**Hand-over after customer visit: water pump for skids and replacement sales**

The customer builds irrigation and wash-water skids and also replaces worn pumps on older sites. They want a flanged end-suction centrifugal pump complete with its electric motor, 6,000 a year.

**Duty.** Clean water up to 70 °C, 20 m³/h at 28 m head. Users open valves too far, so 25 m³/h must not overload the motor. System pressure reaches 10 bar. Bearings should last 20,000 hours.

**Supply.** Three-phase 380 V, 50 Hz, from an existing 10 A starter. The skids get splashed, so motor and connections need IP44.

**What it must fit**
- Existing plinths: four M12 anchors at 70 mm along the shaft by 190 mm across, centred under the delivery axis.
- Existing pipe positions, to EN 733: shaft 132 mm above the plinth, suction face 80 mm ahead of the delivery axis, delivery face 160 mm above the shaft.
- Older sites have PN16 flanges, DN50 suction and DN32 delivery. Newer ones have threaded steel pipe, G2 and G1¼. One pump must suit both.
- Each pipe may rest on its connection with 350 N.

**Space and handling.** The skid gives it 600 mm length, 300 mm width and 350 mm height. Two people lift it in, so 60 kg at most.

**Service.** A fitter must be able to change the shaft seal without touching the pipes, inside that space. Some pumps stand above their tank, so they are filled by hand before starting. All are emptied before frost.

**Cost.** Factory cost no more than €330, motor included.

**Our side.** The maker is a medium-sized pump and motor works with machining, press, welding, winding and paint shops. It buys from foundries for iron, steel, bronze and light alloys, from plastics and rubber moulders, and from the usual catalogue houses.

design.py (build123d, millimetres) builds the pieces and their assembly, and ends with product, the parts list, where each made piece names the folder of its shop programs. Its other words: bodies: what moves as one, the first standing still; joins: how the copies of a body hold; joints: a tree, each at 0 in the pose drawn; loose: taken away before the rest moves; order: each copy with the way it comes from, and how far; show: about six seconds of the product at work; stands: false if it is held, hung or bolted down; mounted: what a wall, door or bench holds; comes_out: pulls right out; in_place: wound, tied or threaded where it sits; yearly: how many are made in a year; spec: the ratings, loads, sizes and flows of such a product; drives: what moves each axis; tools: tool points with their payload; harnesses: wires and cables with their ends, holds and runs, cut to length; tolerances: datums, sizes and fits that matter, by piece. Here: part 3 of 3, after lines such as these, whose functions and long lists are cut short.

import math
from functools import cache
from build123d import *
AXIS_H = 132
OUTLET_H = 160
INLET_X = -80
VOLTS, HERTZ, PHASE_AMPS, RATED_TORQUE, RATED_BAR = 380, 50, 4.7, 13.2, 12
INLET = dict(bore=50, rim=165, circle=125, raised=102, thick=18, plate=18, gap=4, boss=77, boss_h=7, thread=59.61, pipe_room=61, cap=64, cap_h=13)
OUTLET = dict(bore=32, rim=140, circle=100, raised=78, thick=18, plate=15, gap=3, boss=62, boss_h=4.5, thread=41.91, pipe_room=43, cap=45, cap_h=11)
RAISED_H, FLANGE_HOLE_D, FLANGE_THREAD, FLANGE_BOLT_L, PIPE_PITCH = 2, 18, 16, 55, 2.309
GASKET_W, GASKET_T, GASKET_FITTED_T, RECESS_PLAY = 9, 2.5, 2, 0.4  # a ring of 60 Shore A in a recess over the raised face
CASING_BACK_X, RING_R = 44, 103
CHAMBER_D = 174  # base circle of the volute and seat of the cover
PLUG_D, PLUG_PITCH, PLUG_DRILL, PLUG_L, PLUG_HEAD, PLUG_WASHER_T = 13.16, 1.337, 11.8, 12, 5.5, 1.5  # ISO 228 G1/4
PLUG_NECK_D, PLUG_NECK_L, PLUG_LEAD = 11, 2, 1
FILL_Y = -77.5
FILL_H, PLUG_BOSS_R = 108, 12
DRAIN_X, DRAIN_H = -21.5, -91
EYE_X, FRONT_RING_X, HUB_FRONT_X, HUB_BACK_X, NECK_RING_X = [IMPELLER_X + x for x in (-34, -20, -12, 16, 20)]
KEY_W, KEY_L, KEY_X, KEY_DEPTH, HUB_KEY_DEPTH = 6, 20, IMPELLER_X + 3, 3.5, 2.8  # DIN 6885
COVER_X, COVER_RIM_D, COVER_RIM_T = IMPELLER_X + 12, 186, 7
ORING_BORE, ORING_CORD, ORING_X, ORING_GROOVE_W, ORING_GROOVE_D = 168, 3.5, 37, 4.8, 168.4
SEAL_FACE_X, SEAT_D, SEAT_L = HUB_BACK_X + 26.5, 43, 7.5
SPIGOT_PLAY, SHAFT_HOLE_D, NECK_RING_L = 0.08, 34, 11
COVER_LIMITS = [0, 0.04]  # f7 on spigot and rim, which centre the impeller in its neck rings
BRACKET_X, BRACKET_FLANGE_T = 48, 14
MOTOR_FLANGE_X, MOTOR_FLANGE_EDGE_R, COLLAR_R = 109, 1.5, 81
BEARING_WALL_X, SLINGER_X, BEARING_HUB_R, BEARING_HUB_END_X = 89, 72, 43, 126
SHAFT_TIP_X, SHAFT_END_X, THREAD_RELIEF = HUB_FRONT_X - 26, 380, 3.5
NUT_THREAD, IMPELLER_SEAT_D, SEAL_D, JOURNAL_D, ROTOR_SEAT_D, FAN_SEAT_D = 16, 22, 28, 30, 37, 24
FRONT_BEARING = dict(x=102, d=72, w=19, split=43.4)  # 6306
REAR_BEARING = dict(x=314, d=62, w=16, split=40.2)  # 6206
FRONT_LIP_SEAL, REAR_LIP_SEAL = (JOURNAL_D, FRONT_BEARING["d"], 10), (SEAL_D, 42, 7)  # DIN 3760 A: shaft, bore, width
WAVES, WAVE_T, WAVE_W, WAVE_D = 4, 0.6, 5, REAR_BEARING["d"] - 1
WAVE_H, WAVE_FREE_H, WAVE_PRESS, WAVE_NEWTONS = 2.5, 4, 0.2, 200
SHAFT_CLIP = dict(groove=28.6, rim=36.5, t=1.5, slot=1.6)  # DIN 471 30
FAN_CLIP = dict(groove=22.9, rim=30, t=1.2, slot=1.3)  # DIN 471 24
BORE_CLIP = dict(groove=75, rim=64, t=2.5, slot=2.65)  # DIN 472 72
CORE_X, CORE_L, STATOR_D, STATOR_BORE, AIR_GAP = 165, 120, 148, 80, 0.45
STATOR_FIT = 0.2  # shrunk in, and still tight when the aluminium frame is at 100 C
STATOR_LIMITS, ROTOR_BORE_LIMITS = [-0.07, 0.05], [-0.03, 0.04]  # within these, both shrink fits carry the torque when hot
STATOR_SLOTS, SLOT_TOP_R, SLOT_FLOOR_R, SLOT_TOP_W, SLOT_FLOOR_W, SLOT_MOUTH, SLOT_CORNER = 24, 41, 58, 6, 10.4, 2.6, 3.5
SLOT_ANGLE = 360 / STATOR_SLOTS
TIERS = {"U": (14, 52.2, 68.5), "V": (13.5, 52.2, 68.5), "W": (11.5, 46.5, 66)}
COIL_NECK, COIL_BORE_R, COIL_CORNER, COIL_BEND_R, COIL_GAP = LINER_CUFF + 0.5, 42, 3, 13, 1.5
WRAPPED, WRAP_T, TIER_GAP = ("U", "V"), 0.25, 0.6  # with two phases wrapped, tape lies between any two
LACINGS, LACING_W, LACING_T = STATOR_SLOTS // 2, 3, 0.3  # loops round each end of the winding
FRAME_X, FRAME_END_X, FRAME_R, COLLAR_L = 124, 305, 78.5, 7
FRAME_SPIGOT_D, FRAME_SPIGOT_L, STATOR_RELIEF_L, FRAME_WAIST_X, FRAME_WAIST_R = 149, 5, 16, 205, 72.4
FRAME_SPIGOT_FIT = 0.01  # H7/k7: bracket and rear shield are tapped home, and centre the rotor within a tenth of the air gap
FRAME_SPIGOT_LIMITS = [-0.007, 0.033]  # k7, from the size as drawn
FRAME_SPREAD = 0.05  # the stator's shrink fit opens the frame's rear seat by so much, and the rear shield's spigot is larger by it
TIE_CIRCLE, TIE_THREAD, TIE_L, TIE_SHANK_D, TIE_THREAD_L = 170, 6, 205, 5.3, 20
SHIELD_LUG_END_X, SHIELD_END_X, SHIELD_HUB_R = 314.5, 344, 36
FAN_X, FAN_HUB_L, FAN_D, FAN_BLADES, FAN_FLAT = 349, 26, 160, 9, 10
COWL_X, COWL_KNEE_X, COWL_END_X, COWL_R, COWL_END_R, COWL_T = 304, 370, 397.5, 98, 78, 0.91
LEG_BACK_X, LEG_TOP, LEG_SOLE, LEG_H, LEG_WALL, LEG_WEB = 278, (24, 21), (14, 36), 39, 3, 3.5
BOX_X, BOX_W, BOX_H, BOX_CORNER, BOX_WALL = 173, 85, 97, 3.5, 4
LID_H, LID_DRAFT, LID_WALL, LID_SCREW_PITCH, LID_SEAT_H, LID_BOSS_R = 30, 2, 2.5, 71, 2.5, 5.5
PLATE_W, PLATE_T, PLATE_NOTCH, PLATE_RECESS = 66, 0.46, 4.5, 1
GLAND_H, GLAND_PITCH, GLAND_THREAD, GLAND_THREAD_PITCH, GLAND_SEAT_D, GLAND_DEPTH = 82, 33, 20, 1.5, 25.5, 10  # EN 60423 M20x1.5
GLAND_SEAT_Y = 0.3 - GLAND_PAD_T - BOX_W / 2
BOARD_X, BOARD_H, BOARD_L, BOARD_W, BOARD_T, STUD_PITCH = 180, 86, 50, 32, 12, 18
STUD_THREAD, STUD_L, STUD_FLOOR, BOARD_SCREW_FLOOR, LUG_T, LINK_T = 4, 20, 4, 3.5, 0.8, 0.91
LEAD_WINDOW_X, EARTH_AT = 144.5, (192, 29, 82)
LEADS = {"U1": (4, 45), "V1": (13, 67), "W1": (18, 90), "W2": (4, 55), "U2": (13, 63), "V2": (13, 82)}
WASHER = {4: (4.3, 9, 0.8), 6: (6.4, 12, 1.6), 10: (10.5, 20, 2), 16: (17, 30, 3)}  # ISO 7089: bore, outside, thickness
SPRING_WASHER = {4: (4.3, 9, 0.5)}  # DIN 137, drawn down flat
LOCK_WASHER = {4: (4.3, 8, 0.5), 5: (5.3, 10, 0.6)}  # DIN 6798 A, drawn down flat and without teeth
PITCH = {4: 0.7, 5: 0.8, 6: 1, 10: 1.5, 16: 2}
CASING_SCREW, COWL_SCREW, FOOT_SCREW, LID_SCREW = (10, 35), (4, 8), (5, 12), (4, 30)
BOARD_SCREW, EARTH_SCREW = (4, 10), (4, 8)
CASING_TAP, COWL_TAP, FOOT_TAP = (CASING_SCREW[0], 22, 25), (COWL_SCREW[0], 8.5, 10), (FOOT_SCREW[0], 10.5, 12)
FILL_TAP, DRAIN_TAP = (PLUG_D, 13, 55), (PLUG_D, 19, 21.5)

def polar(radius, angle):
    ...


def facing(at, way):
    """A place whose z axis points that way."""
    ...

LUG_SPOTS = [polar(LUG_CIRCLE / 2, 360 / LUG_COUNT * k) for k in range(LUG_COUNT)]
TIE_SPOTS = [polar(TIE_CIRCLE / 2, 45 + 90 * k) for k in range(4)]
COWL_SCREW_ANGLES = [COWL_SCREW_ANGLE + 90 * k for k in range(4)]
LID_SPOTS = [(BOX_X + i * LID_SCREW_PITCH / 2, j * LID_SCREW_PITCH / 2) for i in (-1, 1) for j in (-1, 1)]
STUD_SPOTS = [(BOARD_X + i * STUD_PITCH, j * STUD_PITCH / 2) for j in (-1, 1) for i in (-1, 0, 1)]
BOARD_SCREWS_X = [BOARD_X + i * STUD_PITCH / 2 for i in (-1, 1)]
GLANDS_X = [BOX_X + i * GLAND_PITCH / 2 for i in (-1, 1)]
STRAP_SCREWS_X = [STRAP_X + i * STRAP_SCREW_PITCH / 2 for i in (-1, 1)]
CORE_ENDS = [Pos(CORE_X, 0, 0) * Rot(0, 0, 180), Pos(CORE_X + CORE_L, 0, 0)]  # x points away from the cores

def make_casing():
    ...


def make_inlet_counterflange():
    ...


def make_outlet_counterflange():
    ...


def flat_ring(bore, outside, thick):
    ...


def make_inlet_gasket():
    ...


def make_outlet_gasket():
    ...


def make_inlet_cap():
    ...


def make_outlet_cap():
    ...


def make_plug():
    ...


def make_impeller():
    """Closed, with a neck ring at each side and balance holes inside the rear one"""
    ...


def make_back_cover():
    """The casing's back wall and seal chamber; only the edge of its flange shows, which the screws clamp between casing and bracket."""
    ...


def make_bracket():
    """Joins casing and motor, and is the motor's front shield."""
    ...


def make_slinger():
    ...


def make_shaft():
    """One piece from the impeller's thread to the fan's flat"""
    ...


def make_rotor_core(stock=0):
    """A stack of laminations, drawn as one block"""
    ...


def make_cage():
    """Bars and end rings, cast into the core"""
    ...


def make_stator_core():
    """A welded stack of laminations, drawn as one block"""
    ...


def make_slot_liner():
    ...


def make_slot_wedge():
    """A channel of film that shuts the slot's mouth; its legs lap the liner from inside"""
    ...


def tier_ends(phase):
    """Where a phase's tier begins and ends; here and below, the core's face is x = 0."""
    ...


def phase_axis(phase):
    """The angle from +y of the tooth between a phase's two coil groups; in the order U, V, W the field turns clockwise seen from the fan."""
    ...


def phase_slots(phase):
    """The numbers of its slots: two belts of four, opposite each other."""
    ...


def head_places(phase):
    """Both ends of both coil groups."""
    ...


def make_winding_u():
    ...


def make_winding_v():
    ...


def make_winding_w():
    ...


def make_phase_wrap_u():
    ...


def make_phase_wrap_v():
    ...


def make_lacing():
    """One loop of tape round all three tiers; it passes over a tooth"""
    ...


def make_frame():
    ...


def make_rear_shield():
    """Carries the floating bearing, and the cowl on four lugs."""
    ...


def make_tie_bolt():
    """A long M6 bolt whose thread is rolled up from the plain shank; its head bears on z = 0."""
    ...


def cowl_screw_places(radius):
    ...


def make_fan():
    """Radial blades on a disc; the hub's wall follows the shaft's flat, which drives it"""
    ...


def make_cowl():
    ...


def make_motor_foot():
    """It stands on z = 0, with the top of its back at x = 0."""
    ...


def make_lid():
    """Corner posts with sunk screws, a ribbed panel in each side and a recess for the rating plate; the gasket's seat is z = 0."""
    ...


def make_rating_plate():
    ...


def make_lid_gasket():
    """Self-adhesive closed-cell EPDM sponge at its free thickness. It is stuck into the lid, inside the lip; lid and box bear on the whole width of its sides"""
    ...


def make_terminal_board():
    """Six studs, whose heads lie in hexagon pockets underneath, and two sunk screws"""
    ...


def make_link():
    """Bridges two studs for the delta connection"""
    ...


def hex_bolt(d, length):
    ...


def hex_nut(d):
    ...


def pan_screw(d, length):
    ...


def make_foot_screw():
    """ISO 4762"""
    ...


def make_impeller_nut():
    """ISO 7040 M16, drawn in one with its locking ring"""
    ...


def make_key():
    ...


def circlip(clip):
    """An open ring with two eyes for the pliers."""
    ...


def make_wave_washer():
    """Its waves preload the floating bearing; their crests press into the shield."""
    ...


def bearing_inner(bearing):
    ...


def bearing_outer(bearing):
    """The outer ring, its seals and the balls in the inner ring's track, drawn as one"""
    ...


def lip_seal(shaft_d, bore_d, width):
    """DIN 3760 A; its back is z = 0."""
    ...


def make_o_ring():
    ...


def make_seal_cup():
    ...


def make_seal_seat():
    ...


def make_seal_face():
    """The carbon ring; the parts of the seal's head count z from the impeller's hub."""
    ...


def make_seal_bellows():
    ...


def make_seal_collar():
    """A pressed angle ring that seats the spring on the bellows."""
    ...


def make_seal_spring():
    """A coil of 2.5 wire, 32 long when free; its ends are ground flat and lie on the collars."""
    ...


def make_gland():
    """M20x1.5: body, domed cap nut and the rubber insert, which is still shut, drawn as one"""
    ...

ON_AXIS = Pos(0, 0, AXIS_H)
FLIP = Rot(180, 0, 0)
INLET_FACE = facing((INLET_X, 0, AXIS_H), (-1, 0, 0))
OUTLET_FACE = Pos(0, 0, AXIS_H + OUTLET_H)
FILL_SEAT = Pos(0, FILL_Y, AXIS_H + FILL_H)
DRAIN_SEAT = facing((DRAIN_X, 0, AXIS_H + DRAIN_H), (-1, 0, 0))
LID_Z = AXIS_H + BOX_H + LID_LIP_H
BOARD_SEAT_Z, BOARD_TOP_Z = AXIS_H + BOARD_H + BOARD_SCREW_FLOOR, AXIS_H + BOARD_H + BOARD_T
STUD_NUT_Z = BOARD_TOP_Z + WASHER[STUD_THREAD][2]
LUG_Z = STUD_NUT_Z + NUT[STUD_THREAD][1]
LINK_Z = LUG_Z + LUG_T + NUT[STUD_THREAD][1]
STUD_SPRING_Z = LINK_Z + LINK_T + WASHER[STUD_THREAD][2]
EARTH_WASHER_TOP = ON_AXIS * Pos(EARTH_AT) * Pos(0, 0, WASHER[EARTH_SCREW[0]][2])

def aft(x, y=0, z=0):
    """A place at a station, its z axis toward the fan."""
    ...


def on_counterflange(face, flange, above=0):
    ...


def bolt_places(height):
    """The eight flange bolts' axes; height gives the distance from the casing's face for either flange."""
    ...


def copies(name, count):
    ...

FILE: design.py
if __name__ == "__main__":
    flange_bolt, flange_nut, flange_washer = hex_bolt(FLANGE_THREAD, FLANGE_BOLT_L), hex_nut(FLANGE_THREAD), flat_ring(*WASHER[FLANGE_THREAD])
    casing_screw, casing_washer = hex_bolt(*CASING_SCREW), flat_ring(*WASHER[CASING_SCREW[0]])
    tie_bolt, tie_washer = make_tie_bolt(), flat_ring(*WASHER[TIE_THREAD])
    stud, stud_nut, stud_washer = hex_bolt(STUD_THREAD, STUD_L), hex_nut(STUD_THREAD), flat_ring(*WASHER[STUD_THREAD])
    cowl_screw, lid_screw, board_screw, foot_screw = pan_screw(*COWL_SCREW), pan_screw(*LID_SCREW), pan_screw(*BOARD_SCREW), make_foot_screw()
    cowl_washer, foot_washer = flat_ring(*LOCK_WASHER[COWL_SCREW[0]]), flat_ring(*LOCK_WASHER[FOOT_SCREW[0]])
    board_washer, stud_spring = flat_ring(*SPRING_WASHER[BOARD_SCREW[0]]), flat_ring(*SPRING_WASHER[STUD_THREAD])
    plug, plug_washer, gland, link = make_plug(), flat_ring(13.4, 18, PLUG_WASHER_T), make_gland(), make_link()
    liner, wedge, wrap_u, wrap_v, lacing = make_slot_liner(), make_slot_wedge(), make_phase_wrap_u(), make_phase_wrap_v(), make_lacing()
    seal_collar = make_seal_collar()
    slots = [ON_AXIS * Rot(SLOT_ANGLE * k, 0, 0) for k in range(STATOR_SLOTS)]
    front, rear = FRONT_BEARING, REAR_BEARING
    assembly = Compound(children=[
        ON_AXIS * make_casing(),  # Casing-1
        INLET_FACE * Pos(0, 0, GASKET_FITTED_T) * FLIP * make_inlet_gasket(),  # Inlet gasket-1
        OUTLET_FACE * Pos(0, 0, GASKET_FITTED_T) * FLIP * make_outlet_gasket(),  # Outlet gasket-1
        INLET_FACE * Pos(0, 0, -RAISED_H) * make_inlet_counterflange(),  # Inlet counterflange-1
        OUTLET_FACE * Pos(0, 0, -RAISED_H) * make_outlet_counterflange(),  # Outlet counterflange-1
        on_counterflange(INLET_FACE, INLET, INLET["boss_h"]) * make_inlet_cap(),  # Inlet cap-1
        on_counterflange(OUTLET_FACE, OUTLET, OUTLET["boss_h"]) * make_outlet_cap(),  # Outlet cap-1
        *[place * flange_washer for place in bolt_places(lambda f: f["plate"] - RAISED_H)],  # Flange washer
        *[place * flange_bolt for place in bolt_places(lambda f: f["plate"] - RAISED_H + WASHER[FLANGE_THREAD][2])],  # Flange bolt
        *[place * FLIP * flange_nut for place in bolt_places(lambda f: -f["thick"])],  # Flange nut
        *[seat * plug_washer for seat in (FILL_SEAT, DRAIN_SEAT)],  # Plug washer
        *[seat * Pos(0, 0, PLUG_WASHER_T) * plug for seat in (FILL_SEAT, DRAIN_SEAT)],  # Plug
        ON_AXIS * make_impeller(),  # Impeller-1
        Pos(KEY_X, 0, AXIS_H + IMPELLER_SEAT_D / 2 - KEY_DEPTH) * make_key(),  # Key-1
        aft(HUB_FRONT_X) * FLIP * flat_ring(*WASHER[NUT_THREAD]),  # Impeller washer-1
        aft(HUB_FRONT_X - WASHER[NUT_THREAD][2]) * FLIP * make_impeller_nut(),  # Impeller nut-1
        aft(HUB_BACK_X) * make_seal_bellows(),  # Seal bellows-1
        aft(HUB_BACK_X) * make_seal_face(),  # Seal face-1
        *[place * seal_collar for place in (aft(HUB_BACK_X + 3), aft(SEAL_FACE_X - 8) * FLIP)],  # Seal collar
        aft(HUB_BACK_X + 3.6) * make_seal_spring(),  # Seal spring-1
        aft(SEAL_FACE_X) * make_seal_seat(),  # Seal seat-1
        aft(SEAL_FACE_X) * make_seal_cup(),  # Seal cup-1
        ON_AXIS * make_back_cover(),  # Back cover-1
        aft(ORING_X) * make_o_ring(),  # Casing O-ring-1
        ON_AXIS * make_bracket(),  # Bracket-1
        *[aft(BRACKET_X + BRACKET_FLANGE_T, y, z) * casing_washer for y, z in LUG_SPOTS],  # Casing washer
        *[aft(BRACKET_X + BRACKET_FLANGE_T + WASHER[CASING_SCREW[0]][2], y, z) * casing_screw for y, z in LUG_SPOTS],  # Casing screw
        aft(SLINGER_X) * make_slinger(),  # Slinger-1
        ON_AXIS * make_shaft(),  # Shaft-1
        aft(front["x"] - BORE_CLIP["t"]) * FLIP * lip_seal(*FRONT_LIP_SEAL),  # Front lip seal-1
        aft(SHIELD_END_X - REAR_LIP_SEAL[2]) * lip_seal(*REAR_LIP_SEAL),  # Rear lip seal-1
        aft(front["x"]) * bearing_inner(front),  # Front bearing inner-1
        aft(front["x"]) * bearing_outer(front),  # Front bearing outer-1
        aft(front["x"] - SHAFT_CLIP["t"]) * circlip(SHAFT_CLIP),  # Shaft circlip-1
        aft(front["x"] - BORE_CLIP["t"]) * circlip(BORE_CLIP),  # Bore circlip-1
        aft(rear["x"]) * bearing_inner(rear),  # Rear bearing inner-1
        aft(rear["x"]) * bearing_outer(rear),  # Rear bearing outer-1
        aft(rear["x"] + rear["w"]) * make_wave_washer(),  # Wave washer-1
        ON_AXIS * make_rotor_core(),  # Rotor core-1
        ON_AXIS * make_cage(),  # Cage-1
        ON_AXIS * make_stator_core(),  # Stator core-1
        *[slot * liner for slot in slots],  # Slot liner
        *[slot * wedge for slot in slots],  # Slot wedge
        ON_AXIS * make_winding_u(),  # Winding U-1
        ON_AXIS * make_winding_v(),  # Winding V-1
        ON_AXIS * make_winding_w(),  # Winding W-1
        *[ON_AXIS * place * wrap_u for place in head_places("U")],  # Phase wrap U
        *[ON_AXIS * place * wrap_v for place in head_places("V")],  # Phase wrap V
        *[ON_AXIS * Rot(phase_axis("U") + 360 / LACINGS * (k + 0.5), 0, 0) * end * lacing for end in CORE_ENDS for k in range(LACINGS)],  # Lacing
        ON_AXIS * make_frame(),  # Motor frame-1
        ON_AXIS * make_rear_shield(),  # Rear shield-1
        *[aft(SHIELD_LUG_END_X, y, z) * tie_washer for y, z in TIE_SPOTS],  # Tie washer
        *[aft(SHIELD_LUG_END_X + WASHER[TIE_THREAD][2], y, z) * tie_bolt for y, z in TIE_SPOTS],  # Tie bolt
        ON_AXIS * make_fan(),  # Fan-1
        aft(FAN_X + FAN_HUB_L) * circlip(FAN_CLIP),  # Fan circlip-1
        ON_AXIS * make_cowl(),  # Cowl-1
        *[ON_AXIS * place * cowl_washer for place in cowl_screw_places(COWL_R)],  # Cowl washer
        *[ON_AXIS * place * cowl_screw for place in cowl_screw_places(COWL_R + LOCK_WASHER[COWL_SCREW[0]][2])],  # Cowl screw
        Pos(LEG_BACK_X, 0, 0) * make_motor_foot(),  # Motor foot-1
        *[Pos(x, 0, LEG_H) * FLIP * foot_washer for x in STRAP_SCREWS_X],  # Foot washer
        *[Pos(x, 0, LEG_H - LOCK_WASHER[FOOT_SCREW[0]][2]) * FLIP * foot_screw for x in STRAP_SCREWS_X],  # Foot screw
        Pos(BOARD_X, 0, AXIS_H + BOARD_H) * make_terminal_board(),  # Terminal board-1
        *[Pos(x, 0, BOARD_SEAT_Z) * board_washer for x in BOARD_SCREWS_X],  # Board washer
        *[Pos(x, 0, BOARD_SEAT_Z + SPRING_WASHER[BOARD_SCREW[0]][2]) * board_screw for x in BOARD_SCREWS_X],  # Board screw
        *[Pos(x, y, BOARD_TOP_Z - STUD_FLOOR) * FLIP * stud for x, y in STUD_SPOTS],  # Terminal stud
        *[Pos(x, y, z) * stud_nut for z in (STUD_NUT_Z, LUG_Z + LUG_T, STUD_SPRING_Z + SPRING_WASHER[STUD_THREAD][2]) for x, y in STUD_SPOTS],  # Terminal nut
        *[Pos(x, 0, LINK_Z) * link for x, _ in STUD_SPOTS[:3]],  # Terminal link
        *[Pos(x, y, z) * stud_washer for z in (BOARD_TOP_Z, LINK_Z + LINK_T) for x, y in STUD_SPOTS],  # Terminal washer
        *[Pos(x, y, STUD_SPRING_Z) * stud_spring for x, y in STUD_SPOTS],  # Terminal spring washer
        ON_AXIS * Pos(EARTH_AT) * flat_ring(*WASHER[EARTH_SCREW[0]]),  # Earth washer-1
        EARTH_WASHER_TOP * flat_ring(*SPRING_WASHER[EARTH_SCREW[0]]),  # Earth spring washer-1
        EARTH_WASHER_TOP * Pos(0, 0, SPRING_WASHER[EARTH_SCREW[0]][2]) * pan_screw(*EARTH_SCREW),  # Earth screw-1
        *[facing((x, GLAND_SEAT_Y, AXIS_H + GLAND_H), (0, -1, 0)) * gland for x in GLANDS_X],  # Cable gland
        Pos(BOX_X, 0, AXIS_H + BOX_H) * make_lid_gasket(),  # Lid gasket-1
        Pos(BOX_X, 0, LID_Z) * make_lid(),  # Terminal lid-1
        *[Pos(x, y, LID_Z + LID_SEAT_H) * lid_screw for x, y in LID_SPOTS],  # Lid screw
        Pos(BOX_X, 0, LID_Z + LID_H - PLATE_RECESS) * make_rating_plate(),  # Rating plate-1
    ])

# ---------------------------------------------------------------- Product

TEAL = "#1f8f92 paint"
BRASS, STAINLESS = {"material": "brass", "finish": "brass"}, {"material": "stainless steel 304", "finish": "stainless steel"}
FORE, AFT, UP, DOWN = [-1, 0, 0], [1, 0, 0], [0, 0, 1], [0, 0, -1]
SHAFT_SEAL = "mechanical bellows seal 28 x 43, carbon on silicon carbide, NBR"
SEAL_HEAD = ["Seal bellows-1", "Seal face-1", *copies("Seal collar", 2), "Seal spring-1"]
LINERS, WEDGES, LOOPS = copies("Slot liner", STATOR_SLOTS), copies("Slot wedge", STATOR_SLOTS), copies("Lacing", 2 * LACINGS)
WRAPS, NUTS, STUD_WASHERS = {phase: copies(f"Phase wrap {phase}", 4) for phase in WRAPPED}, copies("Terminal nut", 18), copies("Terminal washer", 12)
PLUG_OUT = 360 * math.ceil(PLUG_L / PLUG_PITCH)
SHIELD_SPIGOT_D = FRAME_SPIGOT_D + FRAME_SPIGOT_FIT + FRAME_SPREAD
LEAD_COLOURS = {"U": "brown", "V": "black", "W": "grey"}


def thread(d, pitch, start, way, length, male=False):
    return {"male": male, "d": d, "pitch": pitch, "from": list(start), "to": [s + w * length for s, w in zip(start, way)]}


def made(folder, material, finish, **more):
    return {"folder": folder, "material": material, "finish": finish, **more}


def bought(name, material, finish, grams, **more):
    return {"bought": name, "material": material, "finish": finish, "grams": grams, **more}


def standard(norm, d, length=None, **more):
    return {"bought": f"{norm} M{d}" + (f"x{length}" if length else ""), **more}


def fits(*seats, **more):
    """The limits of a piece's seats round the shaft: station, diameter, and ISO 286 class or [under, over]."""
    return {"features": [{"at": [x, d / 2, 0], "size": limits} for x, d, limits in seats], **more}


def put(names, way, travel):
    return {"put": [names] if isinstance(names, str) else names, "from": way, "travel": travel}


def pipe_thread(flange):
    floor = RAISED_H + GASKET_FITTED_T
    return [thread(flange["thread"], PIPE_PITCH, (0, 0, floor), UP, flange["plate"] + flange["boss_h"] - floor)]


def counterflange_steps(port, first, face, flange, nut_ways):
    """Gasket, counterflange and bolts go on from outside; each nut comes in sideways behind the flange, at an angle that is clear of ribs and lugs."""
    turn = Location((0, 0, 0), face.orientation)
    way = list((turn * Pos(UP)).position)
    run = FLANGE_BOLT_L - WASHER[FLANGE_THREAD][2] - flange["plate"] + RAISED_H - flange["thick"] + 0.5
    washers, bolts, nuts = [copies(f"Flange {name}", 8)[first:first + 4] for name in ("washer", "bolt", "nut")]
    return [put(f"{port} gasket-1", way, 20), put(f"{port} counterflange-1", way, 20), put(washers, way, 20), put(bolts, way, 70),
            *[{"put": [nut], "path": [[-run * w for w in way], list((turn * Pos(polar(70, angle))).position)]} for nut, angle in zip(nuts, nut_ways)],
            put(f"{port} cap-1", way, 25)]


def winding_steps(phase):
    """One stroke of the inserter draws a phase's coils in with their wedges, listed as two steps; its ends are then wrapped"""
    return [put([WEDGES[slot] for slot in phase_slots(phase)], AFT, 180), {"put": [f"Winding {phase}-1"], "in_place": "wound"},
            *[{"put": [wrap], "in_place": "wound"} for wrap in WRAPS.get(phase, ())]]


def winding_lead(stud, net):
    """One end of a phase, from its tier at the pump end up through the frame's window to a ring lug on its stud."""
    phase, (x, y), (beside, length), column = net[0], STUD_SPOTS[stud], LEADS[net], stud % 3
    side, (start, end) = math.copysign(1, y), tier_ends(phase)
    station = min(max(LEAD_WINDOW_X, CORE_X - end + COIL_CORNER), CORE_X - start - COIL_CORNER - 1.5)
    top = TIERS[phase][2] + (2 if phase in WRAPPED else 0)  # its free length begins clear of the tape, between whose laps it comes out
    way = [[[LEAD_WINDOW_X - 2, side * 7, LUG_Z - 10]], [[LEAD_WINDOW_X + 4, side * 17, LUG_Z - 9], [x - 17, side * 22, LUG_Z]], [[LEAD_WINDOW_X + 4, side * 22, LUG_Z - 17], [x - 20, side * 27, LUG_Z - 3]]][column]
    if phase == "W":  # its tier lies under the bracket's spigot
        way = [[LEAD_WINDOW_X - before, side * beside, AXIS_H + math.sqrt((top + rise) ** 2 - beside ** 2)] for before, rise in ((9.5, 5.3), (3, 11))] + way
    return {"name": f"Lead {net}", "after": "Earth screw-1",
            "ends": {"coil": {"on": f"Winding {phase}-1", "by": "lead", "at": [station, side * beside, AXIS_H + math.sqrt(top ** 2 - beside ** 2)],
                              "out": [0.8, 0, 0.6] if phase == "W" else UP},
                     "stud": {"on": f"Terminal stud-{stud + 1}", "by": "ring M4", "at": [x, y, LUG_Z], "out": [-0.6, 0.8 * side, 0] if column else FORE, "row": UP}},
            "runs": [["coil", length, *way, "stud"]],
            "wires": [[net, "coil.1", "stud.1", f"1 mm2 {LEAD_COLOURS[phase]} silicone 600 V", PHASE_AMPS]]}


product = {
    "name": "Close-coupled end-suction centrifugal pump",
    "yearly": 6000,
    "pieces": {
        "Casing": made("casing", "cast iron", TEAL, threads=[
            *[thread(CASING_TAP[0], PITCH[CASING_TAP[0]], (CASING_BACK_X, y, z), FORE, CASING_TAP[1]) for y, z in LUG_SPOTS],
            thread(PLUG_D, PLUG_PITCH, (0, FILL_Y, FILL_H), DOWN, FILL_TAP[1]), thread(PLUG_D, PLUG_PITCH, (DRAIN_X, 0, DRAIN_H), AFT, DRAIN_TAP[1])]),
        "Inlet counterflange": made("inlet_counterflange", "cast iron", TEAL, threads=pipe_thread(INLET)),
        "Outlet counterflange": made("outlet_counterflange", "cast iron", TEAL, threads=pipe_thread(OUTLET)),
        "Inlet gasket": made("inlet_gasket", "rubber EPDM", "black rubber"),
        "Outlet gasket": made("outlet_gasket", "rubber EPDM", "black rubber"),
        "Inlet cap": made("inlet_cap", "LDPE", "#dcdce0 plastic"),
        "Outlet cap": made("outlet_cap", "LDPE", "#dcdce0 plastic"),
        "Plug": made("plug", "brass C360", "brass", threads=[thread(PLUG_D, PLUG_PITCH, (0, 0, -PLUG_NECK_L), DOWN, PLUG_L - PLUG_NECK_L, True)]),
        "Impeller": made("impeller", "cast iron", "dark grey paint"),
        "Back cover": made("back_cover", "cast iron", "black paint"),
        "Bracket": made("bracket", "cast iron", TEAL, threads=[thread(TIE_THREAD, PITCH[TIE_THREAD], (MOTOR_FLANGE_X, y, z), AFT, FRAME_X - MOTOR_FLANGE_X) for y, z in TIE_SPOTS]),
        "Slinger": made("slinger", "rubber NBR", "black rubber"),

        # Bar that is bought quenched and tempered, of a magnetic grade: with two poles, the rotor's flux crosses the shaft.
        "Shaft": made("shaft", "stainless steel 420", "stainless steel", threads=[thread(NUT_THREAD, PITCH[NUT_THREAD], (SHAFT_TIP_X, 0, 0), AFT, HUB_FRONT_X - SHAFT_TIP_X, True)]),
        "Rotor core": made("rotor_core", "electrical steel M400-50A", "grey paint"),
        "Cage": made("cage", "aluminium A380", "aluminium"),
        "Stator core": made("stator_core", "electrical steel M400-50A", "varnished steel"),
        "Slot liner": made("slot_liner", "polyester film", "white plastic"),
        "Slot wedge": made("slot_wedge", "polyester film", "white plastic"),
        **{f"Winding {phase}": made(f"winding_{phase.lower()}", "copper winding", "copper") for phase in TIERS},
        "Motor frame": made("motor_frame", "aluminium A380", TEAL),
        "Rear shield": made("rear_shield", "aluminium A380", TEAL),
        "Tie bolt": made("tie_bolt", "bolt steel 23MnB4", TEAL, threads=[thread(TIE_THREAD, PITCH[TIE_THREAD], (0, 0, -TIE_L), UP, TIE_THREAD_L, True)]),
        "Fan": made("fan", "PP", "black plastic"),
        "Cowl": made("cowl", "steel DC01", "#2b2829 paint"),
        "Motor foot": made("motor_foot", "aluminium A380", TEAL),
        "Terminal board": made("terminal_board", "BMC", "#d8d2c0 plastic"),
        "Terminal link": made("terminal_link", "brass C260", "brass"),
        "Lid gasket": made("lid_gasket", "foam", "black rubber"),  # closed-cell EPDM sponge
        "Terminal lid": made("terminal_lid", "ABS V0", "#3a3637 plastic"),
        "Rating plate": made("rating_plate", "aluminium 5052-H32", "aluminium"),
        "Flange bolt": standard("ISO4017", FLANGE_THREAD, FLANGE_BOLT_L),
        "Flange washer": standard("ISO7089", FLANGE_THREAD),
        "Flange nut": standard("ISO4032", FLANGE_THREAD),
        # Screws and washers in TEAL are bought plated, and are painted over on the finished pump
        "Casing screw": standard("ISO4017", *CASING_SCREW, finish=TEAL),
        "Casing washer": standard("ISO7089", CASING_SCREW[0], finish=TEAL),
        "Tie washer": standard("ISO7089", TIE_THREAD, finish=TEAL),
        "Cowl screw": standard("ISO7045", *COWL_SCREW),
        "Cowl washer": bought("serrated lock washer DIN 6798 A 4.3", "spring steel", "zinc steel", 0.2),  # its teeth also earth the cowl through the paint
        "Foot washer": bought("serrated lock washer DIN 6798 A 5.3", "spring steel", TEAL, 0.3),
        "Foot screw": standard("ISO4762", *FOOT_SCREW, finish=TEAL),
        "Lid screw": standard("ISO7045", *LID_SCREW),
        "Board screw": standard("ISO7045", *BOARD_SCREW),
        "Board washer": standard("DIN137", BOARD_SCREW[0]),
        "Earth screw": standard("ISO7045", *EARTH_SCREW),
        "Earth washer": standard("ISO7089", EARTH_SCREW[0]),
        "Earth spring washer": standard("DIN137", EARTH_SCREW[0]),
        "Terminal stud": standard("ISO4017", STUD_THREAD, STUD_L, **BRASS),
        "Terminal nut": standard("ISO4032", STUD_THREAD, **BRASS),
        "Terminal washer": standard("ISO7089", STUD_THREAD, **BRASS),
        "Terminal spring washer": standard("DIN137", STUD_THREAD),
        "Impeller nut": standard("ISO7040", NUT_THREAD, **STAINLESS),
        "Impeller washer": standard("ISO7089", NUT_THREAD, **STAINLESS),
        "Key": bought("parallel key DIN 6885 A 6x6x20, stainless", "stainless steel 304", "stainless steel", 5),
        "Plug washer": bought("sealing washer DIN 7603 A 13x18", "copper", "copper", 1),
        "Casing O-ring": {"bought": f"ORING {ORING_BORE}x{ORING_CORD}", "material": "rubber NBR"},
        "Seal bellows": bought(SHAFT_SEAL, "rubber NBR", "black rubber", 12),
        "Seal face": bought(SHAFT_SEAL, "graphite", "dark grey plastic", 5),
        "Seal collar": bought(SHAFT_SEAL, "stainless steel 304", "stainless steel", 5),
        "Seal spring": bought(SHAFT_SEAL, "stainless steel 304", "stainless steel", 15),
        "Seal seat": bought(SHAFT_SEAL, "ceramic SiC", "dark grey plastic", 8),
        "Seal cup": bought(SHAFT_SEAL, "rubber NBR", "black rubber", 3),
        "Front lip seal": bought("lip seal DIN 3760 A 30x72x10 NBR", "rubber NBR", "black rubber", 45),
        "Rear lip seal": bought("lip seal DIN 3760 A 28x42x7 NBR", "rubber NBR", "black rubber", 8),
        # Both bearings are of the sealed kind (2RS), greased for life
        "Front bearing inner": {"bought": "BEARING 6306"},
        "Front bearing outer": {"bought": "BEARING 6306"},
        "Rear bearing inner": {"bought": "BEARING 6206"},
        "Rear bearing outer": {"bought": "BEARING 6206"},
        "Shaft circlip": bought("circlip DIN 471 30x1.5", "spring steel", "blackened steel", 3, flexible=True),
        "Fan circlip": bought("circlip DIN 471 24x1.2", "spring steel", "blackened steel", 2, flexible=True),
        "Bore circlip": bought("circlip DIN 472 72x2.5", "spring steel", "blackened steel", 18, flexible=True),
        "Wave washer": bought(f"wave spring washer {WAVE_D - 2 * WAVE_W}x{WAVE_D}x{WAVE_T}, {WAVES} waves, free height {WAVE_FREE_H}, {WAVE_NEWTONS} N at {WAVE_H}",
                              "spring steel", "blackened steel", 4, flexible=True),
        **{f"Phase wrap {phase}": bought(f"varnished glass cloth insulating tape 20 x {WRAP_T / 2}, class F, cut for phase {phase}", "fabric", "#e9e2cc plastic", 4) for phase in WRAPPED},
        "Lacing": bought(f"woven polyester lacing tape {LACING_W} x {LACING_T}", "fabric", "white plastic", 0.1),  # the loops at each end are one tape
        "Cable gland": bought("cable gland M20x1.5", "PA6", "#2b2829 plastic", 11, threads=[thread(GLAND_THREAD, GLAND_THREAD_PITCH, (0, 0, 0), DOWN, 8, True)]),
    },
    "tolerances": {
        "Back cover": fits(*[(ORING_X + side * ORING_GROOVE_W, CHAMBER_D - SPIGOT_PLAY, COVER_LIMITS) for side in (-1, 1)], (BRACKET_X + 1, COVER_RIM_D - SPIGOT_PLAY, COVER_LIMITS),
                           datums=[[CASING_BACK_X, COVER_RIM_D / 2, 0], [BRACKET_X + 1, (COVER_RIM_D - SPIGOT_PLAY) / 2, 0], [BRACKET_X - 2, *LUG_SPOTS[0]]]),
        "Bracket": fits((BRACKET_X + 1, COVER_RIM_D, "H7"), (FRAME_X + FRAME_SPIGOT_L / 2, FRAME_SPIGOT_D + FRAME_SPIGOT_FIT, FRAME_SPIGOT_LIMITS)),
        "Motor frame": fits((FRAME_X + FRAME_SPIGOT_L / 2, FRAME_SPIGOT_D, "H7"), (CORE_X + CORE_L / 2, STATOR_D, "H7"), (FRAME_END_X - FRAME_SPIGOT_L / 2, FRAME_SPIGOT_D, "H7")),
        "Rear shield": fits((FRAME_END_X - FRAME_SPIGOT_L / 2, SHIELD_SPIGOT_D, FRAME_SPIGOT_LIMITS),
                            datums=[[FRAME_END_X, FRAME_R, 0], [FRAME_END_X - FRAME_SPIGOT_L / 2, SHIELD_SPIGOT_D / 2, 0]]),
        "Stator core": fits((CORE_X + CORE_L / 2, STATOR_D + STATOR_FIT, STATOR_LIMITS)),
        "Rotor core": fits((CORE_X + CORE_L / 2, ROTOR_SEAT_D, ROTOR_BORE_LIMITS)),
    },
    "bodies": {
        "pump": ["Casing-1"],
        "rotor": ["Shaft-1", "Rotor core-1", "Cage-1", "Front bearing inner-1", "Rear bearing inner-1", "Shaft circlip-1", "Slinger-1", *SEAL_HEAD,
                  "Key-1", "Impeller-1", "Impeller washer-1", "Impeller nut-1", "Fan-1", "Fan circlip-1"],
        "inlet cap": ["Inlet cap-1"],
        "outlet cap": ["Outlet cap-1"],
        "fill plug": ["Plug-1"],
        "drain plug": ["Plug-2"],
    },
    "joins": [
        ["Rotor core-1", "Shaft-1", "press"], ["Stator core-1", "Motor frame-1", "press"],  # shrink fits: rotor and frame go on hot
        ["Cage-1", "Rotor core-1", "overmould"],  # die-cast with the core as its insert
        ["Front bearing inner-1", "Shaft-1", "press"], ["Rear bearing inner-1", "Shaft-1", "press"],
        ["Slinger-1", "Shaft-1", "press"], ["Seal bellows-1", "Shaft-1", "press"],  # rubber, stretched on by hand
        ["Fan-1", "Shaft-1", "press"],  # a push fit that only centres it: the flat drives it and the circlip holds it
        ["Seal cup-1", "Back cover-1", "press"], ["Front lip seal-1", "Bracket-1", "press"], ["Rear lip seal-1", "Rear shield-1", "press"],
        ["Rating plate-1", "Terminal lid-1", "glue"], ["Lid gasket-1", "Terminal lid-1", "glue"],  # both are self-adhesive
        # No glue: the laced stator is dipped in varnish and baked, which bonds windings, wraps, lacing, liners, wedges and core
        *[[name, "Stator core-1", "glue"] for name in LINERS + WEDGES],
        *[[f"Winding {phase}-1", LINERS[slot], "glue"] for phase in TIERS for slot in phase_slots(phase)],
        *[[name, f"Winding {phase}-1", "glue"] for phase in WRAPPED for name in WRAPS[phase]], *[[name, "Winding W-1", "glue"] for name in LOOPS],
    ],
    "joints": [
        {"name": "shaft", "type": "hinge", "on": "pump", "moves": "rotor", "at": [FRONT_BEARING["x"] + FRONT_BEARING["w"] / 2, 0, AXIS_H], "axis": FORE},
        {"name": "inlet cap", "type": "slide", "on": "pump", "moves": "inlet cap", "at": [INLET_X - 20, 0, AXIS_H], "axis": FORE, "range": [0, 80], "loose": True},
        {"name": "outlet cap", "type": "slide", "on": "pump", "moves": "outlet cap", "at": [0, 0, AXIS_H + OUTLET_H + 12], "axis": UP, "range": [0, 60], "loose": True},
        {"name": "fill plug", "type": "screw", "on": "pump", "moves": "fill plug", "at": [0, FILL_Y, AXIS_H + FILL_H], "axis": UP, "pitch": PLUG_PITCH, "range": [0, PLUG_OUT], "comes_out": True},
        {"name": "drain plug", "type": "screw", "on": "pump", "moves": "drain plug", "at": [DRAIN_X, 0, AXIS_H + DRAIN_H], "axis": FORE, "pitch": PLUG_PITCH, "range": [0, PLUG_OUT], "comes_out": True},
    ],
    # Rated 4 kW; clockwise seen from the fan, at about 2,900 rpm under the pump's usual load and 2,850 at full load
    "drives": [{"joint": "shaft", "by": ["Stator core-1", "Rotor core-1"], "rated": RATED_TORQUE, "peak": 30, "speed": 17400, "brake": False}],
    "tools": [{"on": "Impeller-1", "at": [0, 0, AXIS_H], "payload_kg": 0.25}],  # the water between the vanes
    "stands": False,
    "mounted": ["Casing-1"],  # by four anchors; the motor's foot only rests on the floor. A sling goes round the bracket's barrel.
    # Supply: 3 x 380 V, 50 Hz, 8.1 A from the site's starter, which has the fuses and the overload relay, by the fitter's 4 x 1.5 mm2 cable through a gland to
    # studs U1, V1, W1 and the earth screw. The only loads are the three windings, 4.7 A each in delta; the fan is on the shaft.
    "harnesses": [winding_lead(stud, net) for stud, net in enumerate(LEADS)],  # the leads are joined to the coils before these are laced and varnished
    "order": [
        {"put": ["Bracket-1"]},
        put(["Front bearing inner-1", "Front bearing outer-1"], FORE, 80),
        put("Bore circlip-1", FORE, 60),
        {"group": "rotor", "steps": [
            {"put": ["Shaft-1"]},
            {"group": "cage rotor", "steps": [{"put": ["Rotor core-1"]}, put("Cage-1", AFT, 150)]},  # the cage is not pushed in but cast into the slots
            put("@cage rotor", AFT, 250),
            put(["Rear bearing inner-1", "Rear bearing outer-1"], AFT, 70)]},
        put("@rotor", AFT, 170),  # pressed through the front bearing, whose inner ring stands on a sleeve
        put("Shaft circlip-1", FORE, 145),
        put("Front lip seal-1", FORE, 140),
        {"group": "stator", "steps": [
            {"put": ["Stator core-1"]},
            put(LINERS, AFT, 130),
            *[step for phase in TIERS for step in winding_steps(phase)],
            {"put": LOOPS, "in_place": "tied"},
            put("Motor frame-1", FORE, 200)]},
        put("@stator", AFT, 260),
        {"group": "rear shield", "steps": [{"put": ["Rear shield-1"]}, put("Rear lip seal-1", AFT, 15), put("Wave washer-1", FORE, 40)]},
        put("@rear shield", AFT, 85),
        put(copies("Tie washer", 4), AFT, 15),
        put(copies("Tie bolt", 4), AFT, TIE_L + 10),
        put("Fan-1", AFT, 40),
        put("Fan circlip-1", AFT, 15),
        put("Cowl-1", AFT, 90),
        *[put(f"Cowl {name}-{k + 1}", [0, *polar(1, angle)], 15) for name in ("washer", "screw") for k, angle in enumerate(COWL_SCREW_ANGLES)],
        {"group": "terminal board", "steps": [{"put": ["Terminal board-1"]}, put(copies("Terminal stud", 6), DOWN, 30), put(STUD_WASHERS[:6], UP, 20), put(NUTS[:6], UP, 20)]},
        put("@terminal board", UP, 30),
        put(copies("Board washer", 2), UP, 35),
        put(copies("Board screw", 2), UP, 35),
        put("Earth washer-1", UP, 25),
        put("Earth spring washer-1", UP, 25),
        put("Earth screw-1", UP, 30),
        put(NUTS[6:12], UP, 20),
        put(copies("Terminal link", 3), UP, 15),
        put(STUD_WASHERS[6:], UP, 15),
        put(copies("Terminal spring washer", 6), UP, 15),
        put(NUTS[12:], UP, 15),
        put(copies("Cable gland", 2), [0, -1, 0], 20),
        {"group": "lid", "steps": [{"put": ["Terminal lid-1"]}, put("Lid gasket-1", DOWN, 15)]},
        put("@lid", UP, 25),
        put(copies("Lid screw", 4), UP, 60),
        put("Motor foot-1", DOWN, 15),
        put(copies("Foot washer", 2), DOWN, 20),
        put(copies("Foot screw", 2), DOWN, 20),
        put("Slinger-1", FORE, 115),
        {"group": "back cover", "steps": [{"put": ["Back cover-1"]}, put("Casing O-ring-1", FORE, 35), put(["Seal cup-1", "Seal seat-1"], FORE, 45)]},
        put("@back cover", FORE, 95),
        put(SEAL_HEAD, FORE, 80),
        put("Key-1", UP, 8),
        put("Impeller-1", FORE, 60),
        put("Impeller washer-1", FORE, 30),
        put("Impeller nut-1", FORE, 30),
        put("Casing-1", FORE, 90),
        *[{"put": [f"{name}-{k + 1}"], "path": [[back, 0, 0], [0, y / 2, z / 2]]} for name, back in (("Casing washer", 5), ("Casing screw", CASING_SCREW[1] + 2)) for k, (y, z) in enumerate(LUG_SPOTS)],
        put("Plug washer-1", UP, 10), put("Plug-1", UP, 15),
        put("Plug washer-2", FORE, 10), put("Plug-2", FORE, 15),
        *counterflange_steps("Inlet", 0, INLET_FACE, INLET, (45, 135, 225, 315)),
        *counterflange_steps("Outlet", 4, OUTLET_FACE, OUTLET, (-20, 135, 225, 20)),
        put("Rating plate-1", UP, 10),
    ],
    "show": [
        {"move": {"inlet cap": 80, "outlet cap": 60}, "seconds": 1},
        {"move": {"fill plug": PLUG_OUT}, "seconds": 0.8},
        {"move": {"fill plug": 0}, "seconds": 0.8},
        {"move": {"shaft": 1440}, "seconds": 4, "steady": True},
    ],
    "spec": {
        "size": [506, 245, 318],
        "grams": 47000,
        "volts": VOLTS, "watts": 4000, "ip": 44,  # three-phase; the watts are at the shaft, and it draws about 4,700
        "mates": [["Casing-1", "PN16 flange 50", [INLET_X, 0, AXIS_H], FORE], ["Casing-1", "PCD 100"], ["Inlet counterflange-1", "G2"], ["Outlet counterflange-1", "G1 1/4"],
                  ["Casing-1", "G1/4 port", [0, FILL_Y, AXIS_H + FILL_H], UP], ["Shaft-1", "keyed shaft 22"], ["Impeller-1", "keyed hub 22"]],
        "loads": [{"in": "Casing-1", "bar": RATED_BAR}, {"joint": "shaft", "newton_metres": RATED_TORQUE},
                  {"on": "Impeller-1", "newtons": 330, "way": DOWN},  # the volute's radial thrust at shut-off
                  {"on": "Outlet counterflange-1", "newtons": 400, "way": DOWN}, {"on": "Inlet counterflange-1", "newtons": 400, "way": DOWN}],
        "flows": [{"of": "water", "bar": RATED_BAR, "in": [INLET_X + 3, 0, AXIS_H], "out": [0, 0, AXIS_H + OUTLET_H - 3], "open": {"inlet cap": 80, "outlet cap": 60}, "bore": 7}],
    },
}
